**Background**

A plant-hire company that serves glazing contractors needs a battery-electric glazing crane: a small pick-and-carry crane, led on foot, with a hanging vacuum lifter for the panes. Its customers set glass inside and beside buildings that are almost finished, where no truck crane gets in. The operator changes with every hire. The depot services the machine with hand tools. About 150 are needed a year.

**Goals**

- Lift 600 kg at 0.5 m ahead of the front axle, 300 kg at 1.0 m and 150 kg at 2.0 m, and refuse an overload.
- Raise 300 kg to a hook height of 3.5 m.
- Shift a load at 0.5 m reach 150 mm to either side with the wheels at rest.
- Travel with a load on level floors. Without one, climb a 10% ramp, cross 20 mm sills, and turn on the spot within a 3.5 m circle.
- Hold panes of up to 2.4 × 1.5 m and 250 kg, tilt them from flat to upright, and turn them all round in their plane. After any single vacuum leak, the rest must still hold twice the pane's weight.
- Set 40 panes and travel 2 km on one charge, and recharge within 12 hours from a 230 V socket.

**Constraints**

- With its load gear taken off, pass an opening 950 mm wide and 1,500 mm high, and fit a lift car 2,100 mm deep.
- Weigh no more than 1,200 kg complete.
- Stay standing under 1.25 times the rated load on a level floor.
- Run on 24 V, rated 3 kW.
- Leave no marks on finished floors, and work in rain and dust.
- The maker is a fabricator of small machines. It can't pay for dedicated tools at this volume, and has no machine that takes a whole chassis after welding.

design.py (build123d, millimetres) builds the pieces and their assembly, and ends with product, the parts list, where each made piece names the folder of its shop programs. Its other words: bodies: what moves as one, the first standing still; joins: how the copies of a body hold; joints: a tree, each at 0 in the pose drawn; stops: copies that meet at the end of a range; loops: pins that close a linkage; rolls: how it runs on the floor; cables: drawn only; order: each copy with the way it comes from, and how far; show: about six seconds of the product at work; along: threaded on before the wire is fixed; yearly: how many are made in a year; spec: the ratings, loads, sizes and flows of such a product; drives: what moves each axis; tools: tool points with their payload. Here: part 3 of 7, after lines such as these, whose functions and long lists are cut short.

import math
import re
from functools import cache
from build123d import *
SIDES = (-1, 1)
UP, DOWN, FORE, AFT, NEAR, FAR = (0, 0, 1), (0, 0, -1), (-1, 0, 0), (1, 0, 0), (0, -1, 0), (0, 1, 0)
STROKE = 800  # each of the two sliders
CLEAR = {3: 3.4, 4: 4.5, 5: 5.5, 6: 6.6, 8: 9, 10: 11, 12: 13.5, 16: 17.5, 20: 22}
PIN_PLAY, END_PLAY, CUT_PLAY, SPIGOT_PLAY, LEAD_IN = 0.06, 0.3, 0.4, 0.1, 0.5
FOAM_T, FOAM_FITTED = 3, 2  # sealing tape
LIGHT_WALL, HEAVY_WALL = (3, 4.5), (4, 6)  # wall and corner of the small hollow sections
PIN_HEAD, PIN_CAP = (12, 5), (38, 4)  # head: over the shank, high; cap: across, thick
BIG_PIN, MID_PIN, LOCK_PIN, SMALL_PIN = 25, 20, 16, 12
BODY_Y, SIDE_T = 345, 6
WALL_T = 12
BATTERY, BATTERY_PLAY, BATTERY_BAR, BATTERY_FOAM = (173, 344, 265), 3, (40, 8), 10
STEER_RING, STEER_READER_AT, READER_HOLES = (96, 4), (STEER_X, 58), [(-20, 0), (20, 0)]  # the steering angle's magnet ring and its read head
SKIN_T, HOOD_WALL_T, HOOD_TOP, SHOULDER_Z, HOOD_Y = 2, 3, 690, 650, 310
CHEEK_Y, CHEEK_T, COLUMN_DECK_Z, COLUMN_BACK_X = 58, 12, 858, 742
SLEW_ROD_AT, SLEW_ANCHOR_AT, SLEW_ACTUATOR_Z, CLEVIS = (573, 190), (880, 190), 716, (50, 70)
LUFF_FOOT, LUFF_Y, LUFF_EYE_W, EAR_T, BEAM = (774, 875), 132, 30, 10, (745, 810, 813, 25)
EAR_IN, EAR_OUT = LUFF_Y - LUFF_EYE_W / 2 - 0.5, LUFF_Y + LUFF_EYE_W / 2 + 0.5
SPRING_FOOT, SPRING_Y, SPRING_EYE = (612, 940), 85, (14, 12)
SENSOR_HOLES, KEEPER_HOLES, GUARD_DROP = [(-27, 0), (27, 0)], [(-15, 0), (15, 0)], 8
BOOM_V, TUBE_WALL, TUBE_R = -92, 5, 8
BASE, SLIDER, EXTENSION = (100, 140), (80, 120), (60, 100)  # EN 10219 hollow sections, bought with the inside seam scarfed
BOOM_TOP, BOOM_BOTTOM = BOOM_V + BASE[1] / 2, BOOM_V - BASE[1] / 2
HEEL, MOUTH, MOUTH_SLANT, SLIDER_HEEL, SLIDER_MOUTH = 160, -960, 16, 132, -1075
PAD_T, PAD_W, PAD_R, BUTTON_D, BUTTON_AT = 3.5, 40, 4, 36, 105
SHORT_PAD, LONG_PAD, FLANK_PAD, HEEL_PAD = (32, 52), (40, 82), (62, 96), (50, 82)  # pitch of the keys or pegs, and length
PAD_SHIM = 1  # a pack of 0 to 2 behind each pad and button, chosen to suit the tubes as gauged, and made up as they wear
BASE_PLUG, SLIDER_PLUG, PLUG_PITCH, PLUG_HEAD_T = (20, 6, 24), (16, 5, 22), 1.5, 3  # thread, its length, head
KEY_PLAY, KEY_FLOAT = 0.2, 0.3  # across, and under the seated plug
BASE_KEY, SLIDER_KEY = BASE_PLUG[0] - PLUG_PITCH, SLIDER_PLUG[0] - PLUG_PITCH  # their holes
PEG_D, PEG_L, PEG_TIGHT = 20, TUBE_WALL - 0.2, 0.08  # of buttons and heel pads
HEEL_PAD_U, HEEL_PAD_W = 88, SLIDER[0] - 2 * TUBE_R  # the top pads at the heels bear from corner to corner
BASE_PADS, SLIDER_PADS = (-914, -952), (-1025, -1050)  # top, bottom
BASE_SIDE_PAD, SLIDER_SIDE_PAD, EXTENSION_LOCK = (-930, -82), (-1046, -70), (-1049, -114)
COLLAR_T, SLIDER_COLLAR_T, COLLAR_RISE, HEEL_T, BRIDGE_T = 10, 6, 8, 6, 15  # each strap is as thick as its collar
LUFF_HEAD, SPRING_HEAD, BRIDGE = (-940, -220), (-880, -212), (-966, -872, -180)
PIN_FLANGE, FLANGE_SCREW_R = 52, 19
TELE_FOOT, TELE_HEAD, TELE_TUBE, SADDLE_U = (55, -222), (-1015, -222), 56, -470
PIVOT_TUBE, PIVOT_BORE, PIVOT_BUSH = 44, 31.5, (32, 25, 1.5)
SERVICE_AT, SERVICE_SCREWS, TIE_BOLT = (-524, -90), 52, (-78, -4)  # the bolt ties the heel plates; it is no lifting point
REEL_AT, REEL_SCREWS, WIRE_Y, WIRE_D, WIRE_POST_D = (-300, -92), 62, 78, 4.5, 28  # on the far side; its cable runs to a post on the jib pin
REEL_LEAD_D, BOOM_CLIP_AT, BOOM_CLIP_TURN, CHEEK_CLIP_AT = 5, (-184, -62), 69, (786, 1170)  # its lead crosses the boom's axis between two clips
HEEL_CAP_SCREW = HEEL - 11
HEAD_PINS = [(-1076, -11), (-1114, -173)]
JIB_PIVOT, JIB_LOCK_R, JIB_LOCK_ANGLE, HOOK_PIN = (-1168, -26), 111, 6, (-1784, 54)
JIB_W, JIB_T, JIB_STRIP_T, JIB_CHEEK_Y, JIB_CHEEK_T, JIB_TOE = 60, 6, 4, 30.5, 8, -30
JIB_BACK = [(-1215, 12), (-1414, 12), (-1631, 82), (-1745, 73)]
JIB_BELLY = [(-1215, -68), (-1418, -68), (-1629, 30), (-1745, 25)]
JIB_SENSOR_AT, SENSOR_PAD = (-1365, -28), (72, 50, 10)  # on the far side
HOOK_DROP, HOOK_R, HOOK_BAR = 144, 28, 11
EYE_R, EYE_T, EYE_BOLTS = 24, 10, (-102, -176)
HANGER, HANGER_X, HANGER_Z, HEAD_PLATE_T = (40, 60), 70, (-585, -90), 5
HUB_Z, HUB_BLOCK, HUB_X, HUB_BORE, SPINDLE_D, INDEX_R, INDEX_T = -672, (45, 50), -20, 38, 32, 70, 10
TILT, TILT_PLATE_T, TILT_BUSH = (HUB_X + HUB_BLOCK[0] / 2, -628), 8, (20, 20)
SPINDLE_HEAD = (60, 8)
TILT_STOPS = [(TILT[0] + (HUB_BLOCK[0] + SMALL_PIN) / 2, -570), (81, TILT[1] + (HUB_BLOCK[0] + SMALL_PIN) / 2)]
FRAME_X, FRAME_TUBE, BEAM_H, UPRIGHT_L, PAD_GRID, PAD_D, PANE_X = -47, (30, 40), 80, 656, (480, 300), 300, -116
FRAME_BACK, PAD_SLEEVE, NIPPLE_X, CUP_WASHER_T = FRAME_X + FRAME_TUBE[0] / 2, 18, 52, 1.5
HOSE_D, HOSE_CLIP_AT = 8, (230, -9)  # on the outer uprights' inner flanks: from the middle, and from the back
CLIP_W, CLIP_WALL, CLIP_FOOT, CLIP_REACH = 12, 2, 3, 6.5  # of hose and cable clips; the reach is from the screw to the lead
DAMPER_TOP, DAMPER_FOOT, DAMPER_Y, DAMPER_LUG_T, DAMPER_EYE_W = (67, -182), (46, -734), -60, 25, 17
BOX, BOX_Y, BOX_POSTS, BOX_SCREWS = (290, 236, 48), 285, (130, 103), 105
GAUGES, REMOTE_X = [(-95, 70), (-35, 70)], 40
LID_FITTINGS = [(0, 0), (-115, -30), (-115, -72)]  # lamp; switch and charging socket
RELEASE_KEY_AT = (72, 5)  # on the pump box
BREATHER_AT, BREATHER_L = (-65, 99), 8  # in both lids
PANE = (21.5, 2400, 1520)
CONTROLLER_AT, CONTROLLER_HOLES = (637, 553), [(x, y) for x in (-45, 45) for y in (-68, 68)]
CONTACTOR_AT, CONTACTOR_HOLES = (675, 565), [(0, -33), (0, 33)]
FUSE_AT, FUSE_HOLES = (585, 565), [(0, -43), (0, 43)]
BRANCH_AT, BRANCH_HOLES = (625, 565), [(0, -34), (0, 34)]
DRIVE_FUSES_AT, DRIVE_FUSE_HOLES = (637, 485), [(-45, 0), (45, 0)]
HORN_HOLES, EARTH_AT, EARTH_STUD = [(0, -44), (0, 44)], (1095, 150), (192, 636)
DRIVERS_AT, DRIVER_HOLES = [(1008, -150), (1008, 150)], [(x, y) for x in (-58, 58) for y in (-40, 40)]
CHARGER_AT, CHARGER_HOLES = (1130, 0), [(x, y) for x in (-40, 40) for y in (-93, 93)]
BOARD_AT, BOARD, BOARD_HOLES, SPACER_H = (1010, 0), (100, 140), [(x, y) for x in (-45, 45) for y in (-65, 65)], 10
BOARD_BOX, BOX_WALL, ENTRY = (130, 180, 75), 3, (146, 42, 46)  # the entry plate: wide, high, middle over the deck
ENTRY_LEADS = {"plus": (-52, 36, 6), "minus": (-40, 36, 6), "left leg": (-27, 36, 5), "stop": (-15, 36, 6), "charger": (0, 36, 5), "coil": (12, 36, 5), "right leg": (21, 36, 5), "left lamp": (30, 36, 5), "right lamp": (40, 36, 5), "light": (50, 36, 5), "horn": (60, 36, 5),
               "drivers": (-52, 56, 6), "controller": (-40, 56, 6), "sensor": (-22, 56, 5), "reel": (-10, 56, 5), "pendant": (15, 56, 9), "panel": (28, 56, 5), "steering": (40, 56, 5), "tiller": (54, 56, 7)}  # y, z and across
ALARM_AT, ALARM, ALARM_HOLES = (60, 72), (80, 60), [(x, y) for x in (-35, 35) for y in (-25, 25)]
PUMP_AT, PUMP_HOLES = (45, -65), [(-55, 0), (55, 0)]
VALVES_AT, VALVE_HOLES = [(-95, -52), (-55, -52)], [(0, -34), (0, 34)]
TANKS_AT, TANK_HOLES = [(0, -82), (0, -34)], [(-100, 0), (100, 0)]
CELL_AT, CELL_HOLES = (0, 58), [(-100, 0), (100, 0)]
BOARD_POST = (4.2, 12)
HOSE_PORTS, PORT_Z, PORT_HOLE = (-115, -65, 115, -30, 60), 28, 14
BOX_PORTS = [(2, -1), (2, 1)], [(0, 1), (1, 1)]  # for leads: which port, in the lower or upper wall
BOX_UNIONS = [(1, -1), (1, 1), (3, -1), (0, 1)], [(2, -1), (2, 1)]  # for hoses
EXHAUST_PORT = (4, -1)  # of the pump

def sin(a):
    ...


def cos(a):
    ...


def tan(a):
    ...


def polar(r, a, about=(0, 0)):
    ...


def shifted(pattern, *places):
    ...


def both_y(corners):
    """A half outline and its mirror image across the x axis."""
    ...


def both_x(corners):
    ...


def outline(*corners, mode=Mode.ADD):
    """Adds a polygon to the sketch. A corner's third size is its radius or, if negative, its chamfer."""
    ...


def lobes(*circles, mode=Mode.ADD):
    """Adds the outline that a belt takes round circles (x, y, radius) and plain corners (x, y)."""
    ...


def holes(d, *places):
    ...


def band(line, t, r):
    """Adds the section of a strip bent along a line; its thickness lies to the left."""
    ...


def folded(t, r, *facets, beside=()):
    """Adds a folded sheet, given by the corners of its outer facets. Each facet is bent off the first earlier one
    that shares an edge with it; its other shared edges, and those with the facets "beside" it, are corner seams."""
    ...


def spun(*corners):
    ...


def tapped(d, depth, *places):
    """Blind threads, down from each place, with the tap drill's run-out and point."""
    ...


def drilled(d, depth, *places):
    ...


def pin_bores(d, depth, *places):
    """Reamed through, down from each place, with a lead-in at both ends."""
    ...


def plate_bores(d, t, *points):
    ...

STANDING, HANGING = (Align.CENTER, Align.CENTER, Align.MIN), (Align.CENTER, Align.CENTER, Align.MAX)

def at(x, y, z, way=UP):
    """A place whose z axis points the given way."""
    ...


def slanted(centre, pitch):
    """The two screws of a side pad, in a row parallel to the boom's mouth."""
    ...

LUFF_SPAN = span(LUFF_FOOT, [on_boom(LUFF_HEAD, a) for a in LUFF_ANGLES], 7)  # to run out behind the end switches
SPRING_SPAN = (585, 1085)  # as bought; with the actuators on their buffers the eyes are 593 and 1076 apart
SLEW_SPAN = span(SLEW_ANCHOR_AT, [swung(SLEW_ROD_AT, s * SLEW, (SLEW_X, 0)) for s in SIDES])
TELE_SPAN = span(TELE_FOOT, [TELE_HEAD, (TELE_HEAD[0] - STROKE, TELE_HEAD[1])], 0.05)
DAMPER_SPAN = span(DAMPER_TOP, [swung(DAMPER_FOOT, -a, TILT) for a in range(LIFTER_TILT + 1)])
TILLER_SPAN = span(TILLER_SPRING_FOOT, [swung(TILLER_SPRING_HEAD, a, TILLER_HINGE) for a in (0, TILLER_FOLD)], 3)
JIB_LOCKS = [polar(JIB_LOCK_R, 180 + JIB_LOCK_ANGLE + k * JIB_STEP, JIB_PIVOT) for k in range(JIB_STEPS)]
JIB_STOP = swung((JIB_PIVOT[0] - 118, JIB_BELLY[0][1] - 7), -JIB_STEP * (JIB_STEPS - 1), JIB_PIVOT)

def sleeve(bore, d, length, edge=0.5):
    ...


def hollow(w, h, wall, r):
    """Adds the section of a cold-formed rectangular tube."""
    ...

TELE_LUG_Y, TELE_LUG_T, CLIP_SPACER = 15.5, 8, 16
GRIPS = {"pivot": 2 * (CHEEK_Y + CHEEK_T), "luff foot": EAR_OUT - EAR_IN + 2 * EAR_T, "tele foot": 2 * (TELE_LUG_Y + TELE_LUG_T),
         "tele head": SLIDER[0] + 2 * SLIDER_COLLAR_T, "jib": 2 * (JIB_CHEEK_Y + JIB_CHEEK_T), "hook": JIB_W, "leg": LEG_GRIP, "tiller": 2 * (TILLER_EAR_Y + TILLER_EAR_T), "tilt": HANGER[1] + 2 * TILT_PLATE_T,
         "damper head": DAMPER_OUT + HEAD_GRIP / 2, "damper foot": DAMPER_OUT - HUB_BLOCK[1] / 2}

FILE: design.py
def flanged(bore, d, length, flange, t):
    """A bush or sleeve that hangs from z = 0, with its flange above."""
    with BuildPart() as bush:
        with BuildSketch(Plane.XZ):
            outline((bore / 2, t, -0.4), (flange / 2, t), (flange / 2, 0), (d / 2, 0), (d / 2, -length, -0.4), (bore / 2, -length))
        revolve(axis=Axis.Z)
    return bush.part


def make_pivot_bush():
    return flanged(BIG_PIN + 0.03, PIVOT_BUSH[0] + 0.05, PIVOT_BUSH[1], PIVOT_TUBE - 2, PIVOT_BUSH[2])


def make_spindle_bush():
    return flanged(SPINDLE_D + 0.03, HUB_BORE + 0.05, 20, HUB_BORE + 8, 1.6)


SLEEVE_L = SPRING_EYE[1] + 0.4
SHORT_SLEEVE, LONG_SLEEVE = (SPRING_Y - SLEEVE_L / 2 - y for y in (CHEEK_Y + CHEEK_T, BASE[0] / 2 + COLLAR_T))


def make_short_sleeve():
    return flanged(10.2, SPRING_EYE[0] - 0.1, SLEEVE_L, 22, SHORT_SLEEVE)


def make_long_sleeve():
    return flanged(10.2, SPRING_EYE[0] - 0.1, SLEEVE_L, 22, LONG_SLEEVE)


def make_anchor_sleeve():
    return flanged(12.3, 19.9, 30.4, 36, SLEW_ACTUATOR_Z - 15.2 - HOOD_TOP)


def make_luff_spacer():  # like the spacers of telescope and lifting eye, it is welded on over a mandrel
    return sleeve(BIG_PIN + 0.5, 34, EAR_IN - BASE[0] / 2 - COLLAR_T)


def make_telescope_spacer():
    return sleeve(MID_PIN + 0.5, 28, SLIDER[0] / 2 - TELE_LUG_Y)


def make_clip_spacer():
    return sleeve(MID_PIN + 0.5, 28, CLIP_SPACER)


def make_jib_stop():
    return sleeve(8.5, 14, 2 * JIB_CHEEK_Y)


WIRE_POST_L, WIRE_FLANGE = WIRE_Y - GRIPS["jib"] / 2 - PIN_HEAD[1], (40, 3)


def make_wire_post():  # the reel's cable takes a turn round it and is tied there
    return flanged(8.5, WIRE_POST_D, WIRE_POST_L, *WIRE_FLANGE)


def make_tie_sleeve():
    return sleeve(10.5, 18, BASE[0])


def make_eye_spacer():
    return sleeve(10.5, 20, (HANGER[1] - EYE_T) / 2)


def make_pad_sleeve():
    return sleeve(10.5, PAD_SLEEVE - 0.2, FRAME_TUBE[0])


def make_tilt_spacer():  # a bush in the hub block, whose flange fills the fork
    return flanged(LOCK_PIN + 0.03, TILT_BUSH[0] + 0.05, TILT_BUSH[1], 30, (HANGER[1] - HUB_BLOCK[1]) / 2 - 0.4)


# ================================================================ Boom
def on_flank(point, tube, s):
    return at(point[0], s * tube[0] / 2, point[1], (0, s, 0))


def on_face(u, y, tube, s):
    return at(u, y, BOOM_V + s * tube[1] / 2, (0, 0, s))


def heel_pegs(tube):
    return [on_face(HEEL_PAD_U + k * HEEL_PAD[0] / 2, 0, tube, 1) for k in SIDES]


def face_screws(tube, pads, pitch):
    return [on_face(u, k * pitch / 2, tube, s) for s, u in zip((1, -1), pads) for k in SIDES]


def flank_screws(tube, centre, pitch):
    return [on_flank(point, tube, s) for s in SIDES for point in slanted(centre, pitch)]


def buttons(tube, front_pads, spare=0.1):
    """Three at the heel; a fourth lies so far short of the bottom pad at the end of the stroke. The next tube shuts them in."""
    return [*(on_flank((BUTTON_AT, BOOM_V), tube, s) for s in SIDES), on_face(BUTTON_AT, 0, tube, -1), on_face(front_pads[1] + (PAD_W + BUTTON_D) / 2 + STROKE + spare, 0, tube, -1)]


# The slider stops on its actuator's end switches and buffers; its fourth button only keeps it in when the actuator is off.
SLIDER_BUTTONS, EXTENSION_BUTTONS = buttons(SLIDER, BASE_PADS, 10), buttons(EXTENSION, SLIDER_PADS)
BASE_KEYS = face_screws(BASE, BASE_PADS, LONG_PAD[0]) + flank_screws(BASE, BASE_SIDE_PAD, FLANK_PAD[0])
SLIDER_KEYS = face_screws(SLIDER, SLIDER_PADS, SHORT_PAD[0]) + flank_screws(SLIDER, SLIDER_SIDE_PAD, SHORT_PAD[0])


def make_base_tube():
    lean = BASE[1] / 2 * tan(MOUTH_SLANT)
    with BuildPart() as tube:
        with BuildSketch(Plane.YZ.offset(HEEL)):
            with Locations((0, BOOM_V)):
                hollow(*BASE, TUBE_WALL, TUBE_R)
        extrude(amount=MOUTH - lean - 5 - HEEL)
        split(bisect_by=Plane((MOUTH, 0, BOOM_V), z_dir=(cos(MOUTH_SLANT), 0, -sin(MOUTH_SLANT))))
        drilled(BASE_KEY, TUBE_WALL, *BASE_KEYS)
        drilled(25, TUBE_WALL, on_flank(SERVICE_AT, BASE, -1))
        drilled(4, TUBE_WALL, *(on_flank((SERVICE_AT[0] + k * SERVICE_SCREWS, SERVICE_AT[1]), BASE, -1) for k in SIDES), *(on_flank((REEL_AT[0] + k * REEL_SCREWS, REEL_AT[1]), BASE, 1) for k in SIDES), on_flank(BOOM_CLIP_AT, BASE, 1))
        drilled(CLEAR[5], TUBE_WALL, *(on_flank((HEEL_CAP_SCREW, BOOM_V), BASE, s) for s in SIDES))
    return tube.part


def make_slider_tube():
    with BuildPart() as tube:
        with BuildSketch(Plane.YZ.offset(SLIDER_HEEL)):
            with Locations((0, BOOM_V)):
                hollow(*SLIDER, TUBE_WALL, TUBE_R)
        extrude(amount=SLIDER_MOUTH - SLIDER_HEEL)
        drilled(SLIDER_KEY, TUBE_WALL, *SLIDER_KEYS)
        drilled(PEG_D, TUBE_WALL, *SLIDER_BUTTONS, *heel_pegs(SLIDER))
        drilled(LOCK_PIN + 0.5, SLIDER[0], on_flank(EXTENSION_LOCK, SLIDER, 1))
    return tube.part


def make_extension_tube():
    with BuildPart() as tube:
        with BuildSketch(Plane.YZ.offset(SLIDER_HEEL)):
            with Locations((0, BOOM_V)):
                hollow(*EXTENSION, TUBE_WALL, TUBE_R)
        extrude(amount=SLIDER_MOUTH - 0.1 - SLIDER_HEEL)
        drilled(PEG_D, TUBE_WALL, *EXTENSION_BUTTONS, *heel_pegs(EXTENSION))
        drilled(LOCK_PIN + 0.5, EXTENSION[0], *(on_flank((EXTENSION_LOCK[0] + k * STROKE / 2, EXTENSION_LOCK[1]), EXTENSION, 1) for k in range(3)))
    return tube.part


def make_base_collar():
    top, lean = BOOM_TOP + COLLAR_RISE, tan(MOUTH_SLANT)
    with BuildPart() as collar:
        with BuildSketch():
            lobes((MOUTH + (top - BOOM_V) * lean, top), (-886, top), (-872, BOOM_TOP - 10), (-716, -44, 8), (-832, -152), (*SPRING_HEAD, 22), (*LUFF_HEAD, 30), (MOUTH - 76 * lean, BOOM_V - 76))
            holes(10, SPRING_HEAD)
            holes(BASE_PLUG[0], *slanted(BASE_SIDE_PAD, FLANK_PAD[0]))
        extrude(amount=COLLAR_T)
        plate_bores(BIG_PIN, COLLAR_T, LUFF_HEAD)
    return collar.part


def make_slider_collar():
    top, back = BOOM_V + SLIDER[1] / 2 + SLIDER_COLLAR_T, MOUTH - 8
    with BuildPart() as collar:
        with BuildSketch():
            lobes((-1048, top), (back + (top - BOOM_V) * tan(MOUTH_SLANT), top), (back - 90 * tan(MOUTH_SLANT), BOOM_V - 90), (*TELE_HEAD, 22), (-1068, -196, 12), (-1092, -146), (-1096, -78, 22), (-1058, -42))
            holes(LOCK_PIN + 0.5, EXTENSION_LOCK)
            holes(SLIDER_PLUG[0], *slanted(SLIDER_SIDE_PAD, SHORT_PAD[0]))
        extrude(amount=SLIDER_COLLAR_T)
        plate_bores(MID_PIN, SLIDER_COLLAR_T, TELE_HEAD)
    return collar.part


def strap(tube, pitch, d, t):
    with BuildPart() as plate:
        with BuildSketch():
            Rectangle(PAD_W + 4, tube[0])
            holes(d, *both_y([(0, pitch / 2)]))
        extrude(amount=t)
    return plate.part


def make_base_strap():
    return strap(BASE, LONG_PAD[0], BASE_PLUG[0], COLLAR_T)


def make_slider_strap():
    return strap(SLIDER, SHORT_PAD[0], SLIDER_PLUG[0], SLIDER_COLLAR_T)


def make_fork_bridge():
    with BuildPart() as bridge:
        with BuildSketch():
            outline((BRIDGE[0], BASE[0] / 2 + COLLAR_T), (BRIDGE[1], BASE[0] / 2 + COLLAR_T), (BRIDGE[1], EAR_OUT), (BRIDGE[0], EAR_OUT))
        extrude(amount=BRIDGE_T)
    return bridge.part


def make_fork_ear():
    top = BRIDGE[2] + BRIDGE_T + 4
    with BuildPart() as ear:
        with BuildSketch():
            lobes((BRIDGE[0] + 4, top - 4, 4), (BRIDGE[1] - 4, top - 4, 4), (*LUFF_HEAD, 27))
            holes(6, (LUFF_HEAD[0] + FLANGE_SCREW_R, LUFF_HEAD[1]))
        extrude(amount=EAR_T)
        plate_bores(BIG_PIN, EAR_T, LUFF_HEAD)
    return ear.part


def make_fork_gusset():
    root, foot = BASE[0] / 2 + COLLAR_T, BRIDGE[2] + BRIDGE_T
    with BuildPart() as gusset:
        with BuildSketch():
            outline((root, foot), (EAR_OUT - 8, foot), (EAR_OUT - 8, foot + 8), (root + 8, -60), (root, -60))
        extrude(amount=SIDE_T)
    return gusset.part


def make_heel_plate():
    with BuildPart() as plate:
        with BuildSketch():
            lobes((-150, BOOM_TOP - 10), (*TIE_BOLT, 20), (-42, -8), (0, 0, 30), (62, BOOM_TOP - 10), (62, BOOM_BOTTOM + 10), (20, -186, 10), (-50, -186, 10), (-62, BOOM_BOTTOM + 10))
            holes(PIVOT_TUBE + CUT_PLAY, (0, 0))
            holes(CLEAR[10], TIE_BOLT)
        extrude(amount=HEEL_T)
    return plate.part


PIVOT_TUBE_L, NIPPLE_AT = BASE[0] + 2 * HEEL_T, at(PIVOT_TUBE / 2, 0, 0, AFT)


def make_pivot_tube(bored=True):
    """It is bored through for its bushes after welding."""
    with BuildPart() as tube:
        with BuildSketch(Plane.XZ):
            outline(*both_y([(PIVOT_BORE / 2, PIVOT_TUBE_L / 2, -0.8), (PIVOT_TUBE / 2, PIVOT_TUBE_L / 2, -0.5)]))
        revolve(axis=Axis.Z)
        if bored:
            drilled(PIVOT_BUSH[0], PIVOT_TUBE_L, at(0, 0, PIVOT_TUBE_L / 2))
            drilled(6, PIVOT_TUBE / 2, NIPPLE_AT)
    return tube.part

def make_grease_nipple():
    with BuildPart() as nipple:
        add(spun((0, -5.5), (3, -5.5), (3, 3), (2.4, 4), (2.4, 5.5), (3.25, 7), (3.25, 8), (2, 9.5), (0, 9.5)))
        with BuildSketch():
            RegularPolygon(3.5, 6, major_radius=False)
        extrude(amount=3)
    return nipple.part


def make_telescope_lug():
    with BuildPart() as lug:
        with BuildSketch():
            lobes((TELE_FOOT[0] - 24, BOOM_BOTTOM), (TELE_FOOT[0] + 85, BOOM_BOTTOM), (*TELE_FOOT, 24))
        extrude(amount=TELE_LUG_T)
        plate_bores(MID_PIN, TELE_LUG_T, TELE_FOOT)
    return lug.part


SADDLE_SCREWS = TELE_TUBE / 2 + 8


def make_saddle():
    with BuildPart() as saddle:
        with BuildSketch():
            outline(*both_x([(SADDLE_SCREWS + 7, BOOM_BOTTOM), (SADDLE_SCREWS + 7, TELE_FOOT[1] + 1, 2)]))
            holes(TELE_TUBE, (0, TELE_FOOT[1]))
        extrude(amount=WALL_T)
        tapped(6, 16, *(at(s * SADDLE_SCREWS, TELE_FOOT[1] + 1, WALL_T / 2, NEAR) for s in SIDES))
    return saddle.part


def make_saddle_cap():
    with BuildPart() as cap:
        with BuildSketch():
            outline(*both_x([(SADDLE_SCREWS + 7, -1, 2), (SADDLE_SCREWS + 7, -22, 1), (SADDLE_SCREWS - 7, -22), (18, -38, 10)]))
            holes(TELE_TUBE, (0, 0))
        extrude(amount=WALL_T)
        drilled(CLEAR[6], 21, *(at(s * SADDLE_SCREWS, -1, WALL_T / 2, FAR) for s in SIDES))
    return cap.part


def pad_leaf(size, wide):
    with BuildPart() as leaf:
        with BuildSketch():
            RectangleRounded(wide, size[1], PAD_R)
        extrude(amount=-PAD_T)
        chamfer(leaf.faces().sort_by(Axis.Z)[0].edges(), 1)
    return leaf.part


def mouth_pad(size, key):
    with BuildPart() as pad:
        add(pad_leaf(size, PAD_W))
        drilled(key, PAD_T, *both_y([(0, size[0] / 2)]))
    return pad.part


def heel_pad(wide):
    r = (PEG_D + PEG_TIGHT) / 2
    with BuildPart() as pad:
        add(pad_leaf(HEEL_PAD, wide))
        with Locations(*both_y([(0, HEEL_PAD[0] / 2)])):
            add(spun((0, 0), (r, 0), (r, PEG_L - LEAD_IN), (r - LEAD_IN, PEG_L), (0, PEG_L)))
    return pad.part


def make_short_pad():
    return mouth_pad(SHORT_PAD, SLIDER_KEY)


def make_long_pad():
    return mouth_pad(LONG_PAD, BASE_KEY)


def make_flank_pad():
    return mouth_pad(FLANK_PAD, BASE_KEY)


def make_slider_heel_pad():
    return heel_pad(HEEL_PAD_W)


def make_extension_heel_pad():
    return heel_pad(EXTENSION[0] - 2 * TUBE_R)


def shim(size, hole, wide=PAD_W):  # the pack's leaves are drawn as one
    with BuildPart() as leaf:
        with BuildSketch():
            RectangleRounded(wide, size[1], PAD_R)
            holes(hole + CUT_PLAY, *both_y([(0, size[0] / 2)]))
        extrude(amount=-PAD_SHIM)
    return leaf.part


def make_short_shim():
    return shim(SHORT_PAD, SLIDER_KEY)


def make_long_shim():
    return shim(LONG_PAD, BASE_KEY)


def make_flank_shim():
    return shim(FLANK_PAD, BASE_KEY)


def make_slider_heel_shim():
    return shim(HEEL_PAD, PEG_D, HEEL_PAD_W)


def make_extension_heel_shim():
    return shim(HEEL_PAD, PEG_D, EXTENSION[0] - 2 * TUBE_R)


def pad_key(hole, plug, collar):
    """From its plug to the running face; z = 0 is the tube's outside. It is faced to suit the shim pack, and renewed when that is made up."""
    r, back, face = (hole - KEY_PLAY) / 2, collar - plug[1] - KEY_FLOAT, -TUBE_WALL - PAD_SHIM - PAD_T
    with BuildPart() as key:
        with BuildSketch(Plane.XZ):
            outline((0, back), (r, back, -0.3), (r, face, -0.3), (0, face))
        revolve(axis=Axis.Z)
    return key.part


def make_base_key():
    return pad_key(BASE_KEY, BASE_PLUG, COLLAR_T)


def make_slider_key():
    return pad_key(SLIDER_KEY, SLIDER_PLUG, SLIDER_COLLAR_T)


def screw_plug(d, length, head):
    with BuildPart() as plug:
        with BuildSketch(Plane.XZ):
            outline((0, PLUG_HEAD_T), (head / 2, PLUG_HEAD_T, 1.5), (head / 2, 0), (d / 2, 0), (d / 2, -length, -0.5), (0, -length))
        revolve(axis=Axis.Z)
        with BuildSketch(Plane.XY.offset(PLUG_HEAD_T)):
            RegularPolygon(4, 6, major_radius=False)
        extrude(amount=-5, mode=Mode.SUBTRACT)
    return plug.part


def make_long_pad_screw():
    return screw_plug(*BASE_PLUG)


def make_pad_screw():
    return screw_plug(*SLIDER_PLUG)


def make_wear_button():
    r = (PEG_D + PEG_TIGHT) / 2
    with BuildPart() as button:
        with BuildSketch(Plane.XZ):
            outline((0, PAD_T), (BUTTON_D / 2, PAD_T, -1), (BUTTON_D / 2, 0), (r, 0), (r, -PEG_L, -LEAD_IN), (0, -PEG_L))
        revolve(axis=Axis.Z)
    return button.part


def make_service_cover():
    with BuildPart() as cover:
        with BuildSketch():
            outline(*both_y([(-65, 13, 6), (-30, 25, 40), (30, 25, 40), (65, 13, 6)]))
            holes(CLEAR[4], *both_x([(SERVICE_SCREWS, 0)]))
        extrude(amount=SKIN_T)
    return cover.part


def make_heel_cap():
    plug = [size - 2 * TUBE_WALL - 0.6 for size in BASE]
    with BuildPart() as cap:
        for z, less in ((0, 0), (4, 0), (38, 56)):
            with BuildSketch(Plane.XY.offset(z)):
                RectangleRounded(BASE[0] - less * 0.6, BASE[1] - less, TUBE_R)
        loft(ruled=True)
        with BuildSketch():
            RectangleRounded(*plug, TUBE_R - TUBE_WALL)
        extrude(amount=-22)
        for z, less in ((-22, 0), (4, 0), (35, 48)):
            with BuildSketch(Plane.XY.offset(z)):
                RectangleRounded(plug[0] - 6 - less * 0.6, plug[1] - 6 - less, 3)
        loft(ruled=True, mode=Mode.SUBTRACT)
        for s in SIDES:
            with Locations(at(s * plug[0] / 2, 0, HEEL_CAP_SCREW - HEEL, (s, 0, 0))):
                Cylinder(7, 15, align=HANGING)
                Cylinder(1.9, 15, align=HANGING, mode=Mode.SUBTRACT)
    return cap.part


def make_boom_head():
    back, top, low = SLIDER_MOUTH - 0.1, *HEAD_PINS
    with BuildPart() as head:
        with BuildSketch():
            lobes((back, BOOM_V - SLIDER[1] / 2 - 2), (back, top[1] - 19), (*top, 18), (-1104, JIB_TOE), (-1126, JIB_TOE), (-1126, -150), (*low, 20))
        extrude(amount=JIB_W)
        plate_bores(MID_PIN, JIB_W, *HEAD_PINS)
    return head.part


# ================================================================ Jib and hook
def make_jib_cheek():
    with BuildPart() as cheek:
        with BuildSketch():
            lobes((*HEAD_PINS[0], 20), (-1270, -14, 26), (*JIB_LOCKS[0], 27), (*JIB_LOCKS[1], 27), (*JIB_LOCKS[2], 27), (*JIB_STOP, 18), (*HEAD_PINS[1], 22), (-1094, -140), (-1084, -34))
            holes(LOCK_PIN + 0.5, *JIB_LOCKS)
            holes(CLEAR[8], JIB_STOP)
        extrude(amount=JIB_CHEEK_T)
        plate_bores(MID_PIN, JIB_CHEEK_T, *HEAD_PINS, JIB_PIVOT)
    return cheek.part


def make_jib_side():
    with BuildPart() as side:
        with BuildSketch():
            outline((-1112, JIB_TOE, 2), (-1112, -12, 8), (-1150, JIB_BACK[0][1], 20), (*JIB_BACK[1], 30), (*JIB_BACK[2], 30), JIB_BACK[3], HOOK_PIN, JIB_BELLY[3], (*JIB_BELLY[2], 30), (*JIB_BELLY[1], 30), (-1150, JIB_BELLY[0][1], 24), (-1130, JIB_TOE, 2))
            with Locations(HOOK_PIN):
                Circle(45)
            holes(LOCK_PIN + 0.5, JIB_LOCKS[0])
        extrude(amount=JIB_T)
        plate_bores(MID_PIN, JIB_T, JIB_PIVOT, HOOK_PIN)
    return side.part


def make_sensor_pad():
    with BuildPart() as pad:
        with BuildSketch():
            RectangleRounded(*SENSOR_PAD[:2], 5)
            holes(5, *SENSOR_HOLES)
        extrude(amount=SENSOR_PAD[2])
    return pad.part


def jib_strip(line):
    with BuildPart() as strip:
        with BuildSketch(Plane.XZ):
            band(line, JIB_STRIP_T, 8)
        extrude(amount=JIB_W / 2 - JIB_T, both=True)
    return strip.part


def make_jib_back():
    return jib_strip([(u, v - 3) for u, v in JIB_BACK[:3] + [(-1735, JIB_BACK[3][1] + 1)]])


def make_jib_belly():
    return jib_strip([(u, v + 3) for u, v in [(-1675, JIB_BELLY[2][1] - 2)] + JIB_BELLY[2::-1]])


def make_hook_head():
    with BuildPart() as head:
        with BuildSketch(Plane.XZ):
            lobes((0, 0, 22), (0, -46, 34), (0, -82, 13))
            holes(MID_PIN + 0.2, (0, 0))
        extrude(amount=15, both=True)
        with BuildSketch(Plane.XZ):
            Circle(22)
            holes(MID_PIN + 0.2, (0, 0))
        extrude(amount=JIB_W / 2 - JIB_T - 0.5, both=True)
        add(spun((0, -55.8), (12.2, -55.8), (12.2, -66.05), (8.05, -66.05), (8.05, -100), (0, -100)), mode=Mode.SUBTRACT)
    return head.part


def make_hook():
    bow = [(*polar(HOOK_R, a, (0, -HOOK_DROP)), HOOK_BAR, a - 90) for a in range(20, -141, -20)]
    rows = [(1, -104, 8.5, -70), (11, -117, 10, -42), *bow, (-28, -151, 9, -252), (-32, -142, 6.5, -245), (-36, -135, 4, -240)]
    with BuildPart() as hook:
        for y, z, r, way in rows:
            with BuildSketch(Plane((0, y, z), x_dir=AFT, z_dir=(0, cos(way), sin(way)))):
                Circle(r)
        loft()
        add(spun((0, -56), (12, -56), (12, -66), (8, -66), (8, -96), (11, -97), (11, -109), (0, -112)))
    return hook.part


def make_hook_latch():
    with BuildPart() as latch:
        with BuildSketch(Plane.YZ):
            band([(-11, -98), (-11, -109), (-28, -136)], -0.8, 1.6)
        extrude(amount=4, both=True)
    return latch.part


# ================================================================ Struts: the case about its foot pin, the rod about its head pin, x from foot to head
def eye(d, r, w, neck):
    """Adds an eye about y with its neck along x."""
    add(Solid.make_cylinder(r, w, Plane.XZ.offset(-w / 2)).fuse(Solid.make_box(abs(neck), w, 1.4 * r, Plane((min(0, neck), -w / 2, -0.7 * r)))))
    add(Solid.make_cylinder(d / 2, w, Plane.XZ.offset(-w / 2)), mode=Mode.SUBTRACT)


def along_x(*corners, z=0, mode=Mode.ADD):
    """Adds a body of revolution about x, from corners (radius, x)."""
    add(Pos(0, 0, z) * Rot(0, 90, 0) * spun(*corners), mode=mode)


def barrel(lengths, rod_d, floor, nose, nut):
    """Cuts the bore in which the rod's nut or piston runs from stop to stop."""
    along_x((0, floor), (rod_d / 2 + 4.05, floor), (rod_d / 2 + 4.05, floor + lengths[1] - lengths[0] + nut), (rod_d / 2 + 0.05, floor + lengths[1] - lengths[0] + nut), (rod_d / 2 + 0.05, nose), (0, nose), mode=Mode.SUBTRACT)


def actuator(lengths, eye_size, tube_d, rod_d, nose, gear, motor):
    """gear: from, to, wide; motor: off the axis, across, long."""
    r = tube_d / 2
    with BuildPart() as case:
        eye(*eye_size, gear[0])
        with BuildSketch(Plane.YZ.offset(gear[0])):
            outline(*both_x([(gear[2] / 2, -r - 3, 8), (gear[2] / 2, motor[0] + motor[1] / 2 + 2, 8)]))
        extrude(amount=gear[1] - gear[0])
        along_x((0, gear[1]), (r + 2, gear[1]), (r + 2, gear[1] + 14), (r, gear[1] + 14), (r, nose - 58), (r + 1, nose - 58), (r + 1, nose - 22), (r, nose - 22), (r, nose - 4), (r - 4, nose), (0, nose))
        end = gear[1] + motor[2]
        along_x((0, gear[1]), (motor[1] / 2, gear[1]), (motor[1] / 2, end - 34), (motor[1] / 2 - 2, end - 34), (motor[1] / 2 - 2, end - 30), (motor[1] / 2, end - 30), (motor[1] / 2, end - 3), (motor[1] / 2 - 3, end), (0, end), z=motor[0])
        barrel(lengths, rod_d, gear[0] + 8, nose, 30)
    return case.part


def strut_rod(lengths, eye_size, rod_d, floor, nut):
    end, r = floor - lengths[0], rod_d / 2
    with BuildPart() as rod:
        eye(*eye_size, -eye_size[1] - 4)
        along_x((0, end), (r + 4, end), (r + 4, end + nut), (r, end + nut), (r, -eye_size[1] - 3), (0, -eye_size[1] - 3))
    return rod.part


LUFF_EYE, LUFF_GEAR, LUFF_MOTOR = (BIG_PIN + 0.03, 24, LUFF_EYE_W), (36, 92, 72), (62, 62, 170)
TELE_EYE, TELE_GEAR, TELE_MOTOR = (MID_PIN + 0.03, 19, 2 * TELE_LUG_Y - 1), (32, 84, 70), (62, 62, 170)
SLEW_GEAR, SLEW_MOTOR = (26, 66, 46), (43, 45, 120)
GAS_EYE = (SPRING_EYE[0], 12, SPRING_EYE[1])


def make_luff_actuator():
    return actuator(LUFF_SPAN, LUFF_EYE, 56, 30, 732, LUFF_GEAR, LUFF_MOTOR)


def make_luff_rod():
    return strut_rod(LUFF_SPAN, LUFF_EYE, 30, LUFF_GEAR[0] + 8, 30)


def make_telescope_actuator():
    return actuator(TELE_SPAN, TELE_EYE, TELE_TUBE, 36, 985, TELE_GEAR, TELE_MOTOR)


def make_telescope_rod():
    return strut_rod(TELE_SPAN, TELE_EYE, 36, TELE_GEAR[0] + 8, 30)


def make_slew_actuator():
    return actuator(SLEW_SPAN, (20, 17, 30), 36, 20, 225, SLEW_GEAR, SLEW_MOTOR)


def make_slew_rod():
    return strut_rod(SLEW_SPAN, (LOCK_PIN + 0.2, 15, 30), 20, SLEW_GEAR[0] + 8, 30)


def gas_body(lengths, d, rod_d, nose):
    with BuildPart() as body:
        eye(*GAS_EYE, 18)
        along_x((0, 16), (d / 2 - 3, 16), (d / 2, 19), (d / 2, nose - 2), (d / 2 - 2, nose), (0, nose))
        barrel(lengths, rod_d, 22, nose, 12)
    return body.part


def make_gas_spring():
    return gas_body(SPRING_SPAN, 28, 14, 560)


def make_gas_spring_rod():
    return strut_rod(SPRING_SPAN, GAS_EYE, 14, 22, 12)


def make_tiller_spring():
    return gas_body(TILLER_SPAN, 22, 10, 128)


def make_tiller_spring_rod():
    return strut_rod(TILLER_SPAN, GAS_EYE, 10, 22, 12)


DAMPER_EYE, DAMPER_ROD, DAMPER_FLOOR, DAMPER_BLOCK = (MID_PIN + 0.03, 16, DAMPER_EYE_W), 20, 190, (210, 350, 40)  # the pump block: from, to, across
LEVER_AT, LEVER_Y, LEVER, LEVER_GRIP, LEVER_SWING, LEVER_PEG = (336, -8), 33, (300, 20, 8), (18, 100), 60, (6, 13)  # the pump lever: long, wide, thick; its stop peg: across, off the pivot


def make_damper():
    """The tilt cylinder: oil tank above, barrel and hand pump below. The short lever with the ball opens the lowering valve, and is drawn at rest"""
    start, nose, wide = DAMPER_BLOCK
    top = LEVER_Y + LEVER[2]
    with BuildPart() as body:
        eye(*DAMPER_EYE, 24)
        along_x((0, 22), (16, 22), (19, 25), (19, 36), (17, 36), (17, 38), (18, 38), (18, start - 12), (19.5, start - 12), (19.5, start), (18, start), (18, nose + 10), (16, nose + 12), (0, nose + 12))
        with BuildSketch(Plane.YZ.offset(start)):
            RectangleRounded(wide, wide, 8)
        extrude(amount=nose - start)
        for x in (start + 16, start + 44):
            with BuildSketch(Plane.XZ.offset(-wide / 2)):
                with Locations((x, 0)):
                    RegularPolygon(8, 6, major_radius=False)
            extrude(amount=-7)
        with BuildSketch(Plane.XZ.offset(-wide / 2)):
            lobes((start + 44, 0, 5), (start + 80, 14, 5))
        extrude(amount=-11)
        with Locations((start + 80, wide / 2 + 16, 14)):
            Sphere(9)
        with Locations(at(LEVER_AT[0], 0, LEVER_AT[1], FAR)):
            add(spun((0, 12), (11, 12), (11, LEVER_Y - 0.1), (6, LEVER_Y - 0.1), (6, top + 0.1), (9, top + 0.1), (9, top + 3), (0, top + 3)))
        with Locations(at(LEVER_AT[0] - LEVER_PEG[1], wide / 2, LEVER_AT[1], FAR)):
            Cylinder(LEVER_PEG[0] / 2, top - wide / 2, align=STANDING)
        barrel(DAMPER_SPAN, DAMPER_ROD, DAMPER_FLOOR, nose + 12, 12)
    return body.part


def make_damper_lever():
    """It lies up along the tank, and is pulled away from the pane."""
    long, wide, thick = LEVER
    with BuildPart() as lever:
        with BuildSketch(Plane.XZ):
            Circle(wide)
            outline(*both_y([(0, wide / 2), (LEVER_GRIP[1] - long, wide / 2 - 3)]))
            holes(12.1, (0, 0))
            SlotArc(Edge.make_three_point_arc(*(polar(LEVER_PEG[1], 180 - LEVER_SWING * k / 2) for k in range(3))), LEVER_PEG[0] + 0.04, mode=Mode.SUBTRACT)
        extrude(amount=thick / 2, both=True)
        along_x((0, -long), (LEVER_GRIP[0] / 2 - 3, -long), (LEVER_GRIP[0] / 2, 3 - long), (LEVER_GRIP[0] / 2, LEVER_GRIP[1] - long), (0, LEVER_GRIP[1] - long))
    return lever.part


def make_damper_rod():
    with BuildPart() as rod:
        add(strut_rod(DAMPER_SPAN, DAMPER_EYE, DAMPER_ROD, DAMPER_FLOOR, 12))
        with BuildSketch(Plane.XZ):
            outline(*both_y([(-40, 16, 3), (-12, 16)]))
        extrude(amount=DAMPER_EYE_W / 2, both=True)
    return rod.part


# ================================================================ Vacuum lifter
def make_lifting_eye():
    with BuildPart() as plate:
        with BuildSketch():
            lobes((0, 0, EYE_R + 12), (22, EYE_BOLTS[0]), (0, EYE_BOLTS[1], 14), (-22, EYE_BOLTS[0]))
            lobes((0, 0, EYE_R), (-12, -36, 6), (12, -36, 6), mode=Mode.SUBTRACT)
            holes(CLEAR[10], *((0, z) for z in EYE_BOLTS))
        extrude(amount=EYE_T)
    return plate.part


def make_head_plate():
    back = HANGER_X + HANGER[0] / 2 - 7
    with BuildPart() as plate:
        with BuildSketch():
            outline((-22, -86, 12), (back, -86, 10), (back, -200, 6), (-14, -200, 12))
            holes(CLEAR[10], *((0, z) for z in EYE_BOLTS))
        extrude(amount=HEAD_PLATE_T)
        plate_bores(MID_PIN, HEAD_PLATE_T, DAMPER_TOP)
    return plate.part


def make_hanger():
    with BuildPart() as tube:
        with BuildSketch(Plane.XY.offset(HANGER_Z[0])):
            with Locations((HANGER_X, 0)):
                hollow(*HANGER, *HEAVY_WALL)
        extrude(amount=HANGER_Z[1] - HANGER_Z[0])
        drilled(MID_PIN, HANGER[1], at(DAMPER_TOP[0], HANGER[1] / 2, DAMPER_TOP[1], FAR))
    return tube.part


HUB_BLOCK_Z, PLUNGER_M = (HUB_Z - INDEX_R - 22, TILT_STOPS[0][1] + 8), 20


def make_hub_block():
    with BuildPart() as block:
        with BuildSketch(Plane.XY.offset(HUB_BLOCK_Z[0] - HUB_Z)):
            Rectangle(*HUB_BLOCK)
        extrude(amount=HUB_BLOCK_Z[1] - HUB_BLOCK_Z[0])
        drilled(HUB_BORE, HUB_BLOCK[0], at(HUB_BLOCK[0] / 2, 0, 0, AFT))
        drilled(PLUNGER_M, HUB_BLOCK[0], at(HUB_BLOCK[0] / 2, 0, -INDEX_R, AFT))
        pin_bores(TILT_BUSH[0], HUB_BLOCK[1], at(0, HUB_BLOCK[1] / 2, TILT[1] - HUB_Z, FAR))
    return block.part


def make_tilt_plate():
    top = HANGER_Z[0] + 50
    with BuildPart() as plate:
        with BuildSketch():
            lobes((*TILT, 22), (*TILT_STOPS[1], 12), (HANGER_X + 14, top), (HANGER_X - 14, top), (*TILT_STOPS[0], 16))
            holes(SMALL_PIN, *TILT_STOPS)
        extrude(amount=TILT_PLATE_T)
        plate_bores(LOCK_PIN, TILT_PLATE_T, TILT)
    return plate.part


def make_damper_lug():
    with BuildPart() as lug:
        with BuildSketch():
            lobes((HUB_X + 6, HUB_BLOCK_Z[0] + 38), (HUB_X + 6, HUB_BLOCK_Z[0] + 6), (DAMPER_FOOT[0] - 16, HUB_BLOCK_Z[0] + 6), (*DAMPER_FOOT, 16))
        extrude(amount=DAMPER_LUG_T)
        plate_bores(MID_PIN, DAMPER_LUG_T, DAMPER_FOOT)
    return lug.part


SPINDLE_L = HUB_X + HUB_BLOCK[0] + 2 - FRAME_BACK - INDEX_T


def make_spindle():
    """It passes through upright and disc from the pane's side, so that the frame hangs on its head."""
    r, head, seat = SPINDLE_D / 2 - 0.04, SPINDLE_HEAD[0] / 2, -INDEX_T - FRAME_TUBE[0]
    with BuildPart() as spindle:
        with BuildSketch(Plane.XZ):
            outline((0, seat - SPINDLE_HEAD[1]), (head, seat - SPINDLE_HEAD[1], -1), (head, seat), (r, seat), (r, SPINDLE_L, -1), (0, SPINDLE_L))
        revolve(axis=Axis.Z)
        tapped(12, 22, at(0, 0, SPINDLE_L))
    return spindle.part


def make_index_disc():
    with BuildPart() as plate:
        with BuildSketch():
            Circle(INDEX_R + 16)
            holes(SPINDLE_D + 0.2, (0, 0))
            holes(SMALL_PIN + 0.3, *(polar(INDEX_R, a) for a in range(0, 360, 45)))
        extrude(amount=INDEX_T)
    return plate.part


def upright_tube():
    with BuildPart() as tube:
        with BuildSketch(Plane.XZ):
            hollow(FRAME_TUBE[1], FRAME_TUBE[0], *LIGHT_WALL)
        extrude(amount=UPRIGHT_L / 2, both=True)
        drilled(PAD_SLEEVE, FRAME_TUBE[0], *(at(0, s * PAD_GRID[1], FRAME_TUBE[0] / 2) for s in SIDES))
    return tube.part


UPRIGHT_CLIPS = [Pos(FRAME_TUBE[1] / 2, s * HOSE_CLIP_AT[0], FRAME_TUBE[0] / 2 + HOSE_CLIP_AT[1]) * Rot(0, 90, 0) for s in SIDES]


def make_upright():
    with BuildPart() as tube:
        add(upright_tube())
        drilled(4, LIGHT_WALL[0], *UPRIGHT_CLIPS)
    return tube.part


def make_middle_upright():
    with BuildPart() as tube:
        add(upright_tube())
        drilled(SPINDLE_D, FRAME_TUBE[0], at(0, 0, FRAME_TUBE[0] / 2))
    return tube.part


def lead_clip(d, count):
    """Its screw is at the origin; its leads run along y, one over the other."""
    with BuildPart() as clip:
        with BuildSketch(Plane.XZ):
            outline((-4.5, 0), (CLIP_REACH + d / 2, 0), (CLIP_REACH + d / 2, CLIP_FOOT), (-4.5, CLIP_FOOT))
            with Locations((CLIP_REACH + d / 2, CLIP_WALL + count * d / 2)):
                RectangleRounded(d + 2 * CLIP_WALL, count * d + 2 * CLIP_WALL, d / 2)
                RectangleRounded(d + 0.2, count * d + 0.2, d / 2, mode=Mode.SUBTRACT)
        extrude(amount=CLIP_W / 2, both=True)
        drilled(CLEAR[4], CLIP_FOOT, (0, 0, CLIP_FOOT))
    return clip.part


def make_hose_clip():
    return lead_clip(HOSE_D, 2)


def make_cable_clip():
    return lead_clip(REEL_LEAD_D, 1)


BEAM_L = PAD_GRID[0] - FRAME_TUBE[1]


def make_cross_beam():
    with BuildPart() as tube:
        with BuildSketch(Plane.YZ):
            hollow(BEAM_H, FRAME_TUBE[0], *HEAVY_WALL)
        extrude(amount=BEAM_L / 2, both=True)
        drilled(4, HEAVY_WALL[0], *(at(BOX_Y - PAD_GRID[0] / 2 + s * BOX_SCREWS, 0, FRAME_TUBE[0] / 2) for s in SIDES))
    return tube.part


def make_suction_pad():
    r, high = PAD_D / 2, FRAME_X - FRAME_TUBE[0] / 2 - PANE_X
    with BuildPart() as cup:
        with BuildSketch(Plane.XZ):
            outline((0, 6), (r - 32, 6), (r - 12, 0), (r, 0), (r, 2), (r - 24, 14), (r - 24, 24, 3), (17, 26), (17, high, -1), (0, high))
        revolve(axis=Axis.Z)
        with BuildSketch(Plane.XY.offset(24)):
            RectangleRounded(34, 170, 8)
        extrude(amount=14)
        with Locations((0, -72, 38), (0, 72, 38)):
            Cylinder(9, 8, align=STANDING)
        with Locations((NIPPLE_X, 0, 24)):
            Cylinder(7, 18, align=STANDING)
        drilled(10, 24, at(0, 0, high))
    return cup.part


def make_pane():
    with BuildPart() as pane:
        Box(PANE[1], PANE[2], PANE[0], align=HANGING)
    return pane.part


BOX_POST_AT = [(x * BOX_POSTS[0], y * BOX_POSTS[1]) for x in SIDES for y in SIDES]
PUMP_STUDS = shifted(PUMP_HOLES, PUMP_AT) + shifted(VALVE_HOLES, *VALVES_AT)
TANK_STUDS = shifted(TANK_HOLES, *TANKS_AT) + shifted(CELL_HOLES, CELL_AT)


def hose_ports(ports):
    return [at(HOSE_PORTS[k], s * BOX[1] / 2, PORT_Z, (0, s, 0)) for k, s in ports]


def lifter_box(studs, posts, ports, unions):  # the sealant in its corner seams is left out
    x, y, high = BOX[0] / 2, BOX[1] / 2, BOX[2] - FOAM_FITTED
    base = [(-x, -y), (x, -y), (x, y), (-x, y)]
    with BuildPart() as box:
        folded(SKIN_T, SKIN_T, [(*p, 0) for p in base], *([(*p, 0), (*q, 0), (*q, high), (*p, high)] for p, q in zip(base, base[1:] + base[:1])))
        for d, places in ((CLEAR[4], both_x([(BOX_SCREWS, 0)])), (7.1, BOX_POST_AT), (4, studs), (BOARD_POST[0], posts)):
            if places:
                drilled(d, SKIN_T, *(at(u, v, SKIN_T) for u, v in places))
        drilled(PORT_HOLE, SKIN_T, *hose_ports(ports))
        drilled(PORT_HOLE + 0.5, SKIN_T, *hose_ports(unions))
    return box.part


def make_pump_box():
    return lifter_box(PUMP_STUDS, shifted(ALARM_HOLES, ALARM_AT), BOX_PORTS[0], [*BOX_UNIONS[0], EXHAUST_PORT])


def make_battery_box():
    return lifter_box(TANK_STUDS, [], BOX_PORTS[1], BOX_UNIONS[1])


def lifter_lid(fittings, gauges=()):
    with BuildPart() as lid:
        with BuildSketch():
            RectangleRounded(BOX[0], BOX[1], 4)
            holes(CLEAR[4], *BOX_POST_AT)
            holes(12.5, *fittings)
            holes(PORT_HOLE + 0.5, BREATHER_AT)
            if gauges:
                holes(40.5, *gauges)
        extrude(amount=SKIN_T)
    return lid.part


def make_pump_lid():
    return lifter_lid([RELEASE_KEY_AT], GAUGES)


def make_battery_lid():
    return lifter_lid(LID_FITTINGS)


def make_lid_seal():  # stuck under the lid, and drawn 1 into the walls
    with BuildPart() as seal:
        with BuildSketch():
            RectangleRounded(BOX[0], BOX[1], 4)
            Rectangle(BOX[0] - 16, BOX[1] - 16, mode=Mode.SUBTRACT)
        extrude(amount=-FOAM_T)
    return seal.part


def make_hose_union():
    with BuildPart() as union:
        add(spun((4, -14), (7, -14), (7, 0), (7, 16), (5.5, 16), (5.5, 18), (7, 18), (7, 20), (4, 20)))
        with BuildSketch():
            RegularPolygon(8.5, 6, major_radius=False)
            holes(8, (0, 0))
        extrude(amount=6)
    return union.part


def make_breather():  # air passes its sintered cap, which is drawn solid
    with BuildPart() as breather:
        add(spun((0, -BREATHER_L), (PORT_HOLE / 2, -BREATHER_L), (PORT_HOLE / 2, 8), (5, 10), (0, 10)))
        with BuildSketch():
            RegularPolygon(8.5, 6, major_radius=False)
        extrude(amount=4)
        drilled(6, BREATHER_L + 8, (0, 0, 8))
    return breather.part


def make_union_nut():
    with BuildPart() as nut:
        with BuildSketch():
            RegularPolygon(8.5, 6, major_radius=False)
            holes(PORT_HOLE, (0, 0))
        extrude(amount=4)
    return nut.part


PLUNGER_TRAVEL, PLUNGER_BALL = 11, (-80, 12)  # the ball of its handle: below the pin, and behind the block


def make_plunger_body():
    with BuildPart() as body:
        with BuildSketch(Plane.XZ):
            outline((6.05, -HUB_BLOCK[0]), (PLUNGER_M / 2, -HUB_BLOCK[0], -1), (PLUNGER_M / 2, 0), (13, 0), (13, 16, -1), (6.05, 16), (6.05, 12), (7.55, 12), (7.55, 8 - PLUNGER_TRAVEL), (6.05, 8 - PLUNGER_TRAVEL))
        revolve(axis=Axis.Z)
    return body.part


def make_plunger_pin():
    tip, seat = FRAME_BACK + 2 - HUB_X - HUB_BLOCK[0], 8.05 - PLUNGER_TRAVEL
    with BuildPart() as plunger:
        with BuildSketch(Plane.XZ):
            outline((0, tip), (6, tip, -1), (6, seat), (7.5, seat), (7.5, seat + 3.9), (6, seat + 3.9), (6, 17), (15, 17, 3), (15, 36, 9), (0, 36))
        revolve(axis=Axis.Z)
        knob, ball = Vector(0, 0, 25), Vector(0, *PLUNGER_BALL)
        add(Solid.make_cylinder(4, (ball - knob).length, Plane(knob, z_dir=ball - knob)))
        with Locations(ball):
            Sphere(10)
    return plunger.part


# ================================================================ Electric and pneumatic units
def module(screws, d, size, studs=(), plugs=()):
    """A unit on a 4 thick foot with its screw holes; studs and plugs stand on its top."""
    foot = [max(size[k], 2 * max(abs(p[k]) for p in screws) + 3 * d) for k in (0, 1)]
    with BuildPart() as unit:
        with BuildSketch():
            RectangleRounded(*foot, 4)
            holes(CLEAR[d], *screws)
        extrude(amount=4)
        with BuildSketch():
            RectangleRounded(*size[:2], 4)
        extrude(amount=size[2])
        for x, y in studs:
            with Locations((x, y, size[2])):
                Cylinder(7, 4, align=STANDING)
                Cylinder(4, 14, align=STANDING)
        for x, y in plugs:
            with Locations((x, y, size[2])):
                Box(14, 22, 10, align=STANDING)
    return unit.part


MOTOR_STUD_Y = (45, 15, -15, -45)
CHARGER_PLUGS = [(-30, -50), (30, 50), (-30, 50)]  # output, mains and inhibit contact
BOX_LID_SCREWS = [(x * (BOARD_BOX[0] / 2 - 8), y * (BOARD_BOX[1] / 2 - 8)) for x in SIDES for y in SIDES]


def make_traction_controller():
    return module(CONTROLLER_HOLES, 5, (106, 118, 48), [(0, -36), (0, 36), *((-34, y) for y in MOTOR_STUD_Y)], [(36, -30), (36, 30)])


def make_actuator_driver():
    return module(DRIVER_HOLES, 5, (98, 96, 38), [(-30, -28), (-30, 28)], [(0, -28), (0, 28), (32, 0)])


def make_charger():
    return module(CHARGER_HOLES, 5, (96, 168, 68), [], CHARGER_PLUGS)


def make_contactor():
    return module(CONTACTOR_HOLES, 5, (56, 48, 72), [(-16, 0), (16, 0)])


def make_fuse_holder():
    return module(FUSE_HOLES, 5, (36, 68, 26), [(0, -22), (0, 22)])


def make_branch_fuses():
    return module(BRANCH_HOLES, 5, (26, 50, 28), [], [(0, -12), (0, 12)])


def make_drive_fuses():
    return module(DRIVE_FUSE_HOLES, 5, (72, 44, 26), [(22, 0), (-16, -11), (-16, 11)])


def make_steering_reader():
    return module(READER_HOLES, 5, (22, 16, 12))

def make_control_box():
    """The board's spacers hold it down through its floor."""
    long, wide, high = BOARD_BOX
    with BuildPart() as box:
        with BuildSketch():
            RectangleRounded(long, wide, 8)
        extrude(amount=high)
        with BuildSketch(Plane.XY.offset(BOX_WALL)):
            Rectangle(long - 2 * BOX_WALL, wide - 2 * BOX_WALL)
            with Locations(*BOX_LID_SCREWS):
                Rectangle(12, 12, mode=Mode.SUBTRACT)
        extrude(amount=high, mode=Mode.SUBTRACT)
        with Locations((BOX_WALL / 2 - long / 2, 0, ENTRY[2])):
            Box(BOX_WALL, ENTRY[0] - 6, ENTRY[1] - 6, mode=Mode.SUBTRACT)
        drilled(CLEAR[3], BOX_WALL, *((x, y, BOX_WALL) for x, y in BOARD_HOLES))
        drilled(4, 10, *((x, y, high) for x, y in BOX_LID_SCREWS))
    return box.part


def make_control_lid():  # the cord seal in its rim is left out
    with BuildPart() as lid:
        with BuildSketch():
            RectangleRounded(*BOARD_BOX[:2], 8)
            holes(CLEAR[4], *BOX_LID_SCREWS)
        extrude(amount=BOX_WALL)
    return lid.part


def make_entry_plate():
    wide, high, middle = ENTRY
    with BuildPart() as plate:
        for x, less, t in ((-3, 0, 3), (0, 6, BOX_WALL), (BOX_WALL, 3, 1.5)):
            with BuildSketch(Plane.YZ.offset(x)):
                with Locations((0, middle)):
                    Rectangle(wide - less, high - less)
            extrude(amount=t)
        for y, z, d in ENTRY_LEADS.values():
            drilled(d, 8, at(-3, y, z, FORE))
    return plate.part


def make_horn():
    return module(HORN_HOLES, 5, (68, 68, 34))


def make_angle_sensor():
    return module(SENSOR_HOLES, 5, (40, 50, 36))


def make_loom_box():
    with BuildPart() as box:
        with BuildSketch():
            RectangleRounded(80, 56, 5)
            holes(CLEAR[5], *SENSOR_HOLES)
        extrude(amount=44)
        drilled(11, 40, *(at(x, y, 44) for x, y in SENSOR_HOLES))
    return box.part


def make_length_reel():
    with BuildPart() as reel:
        with BuildSketch():
            SlotOverall(142, 26)
            holes(CLEAR[4], *both_x([(REEL_SCREWS, 0)]))
        extrude(amount=4)
        Cylinder(52, 38, align=STANDING)
    return reel.part


def make_vacuum_pump():
    return module(PUMP_HOLES, 4, (94, 44, 40))


def make_vacuum_valve():
    return module(VALVE_HOLES, 4, (26, 52, 34))


def make_reservoir():
    with BuildPart() as tank:
        with BuildSketch():
            RectangleRounded(214, 20, 4)
            holes(CLEAR[4], *TANK_HOLES)
        extrude(amount=4)
        along_x((0, -92), (14, -90), (21, -82), (21, 82), (14, 90), (0, 92), z=23)
    return tank.part


def make_lifter_battery():
    return module(CELL_HOLES, 4, (180, 64, 38))


def make_gauge():
    with BuildPart() as gauge:
        with BuildSketch(Plane.XZ):
            outline((0, 4), (21, 4), (21, 6), (25, 6, 2), (25, 0), (20, 0), (20, -SKIN_T), (20.7, -SKIN_T), (20, -8), (20, -24), (5, -24), (5, -30), (0, -30))
        revolve(axis=Axis.Z)
    return gauge.part


def make_battery():
    with BuildPart() as battery:
        Box(*BATTERY, align=STANDING)
        fillet(battery.edges().filter_by(Axis.Z), 8)
        with Locations((0, -130, BATTERY[2]), (0, 130, BATTERY[2])):
            Cylinder(9, 18, align=STANDING)
    return battery.part
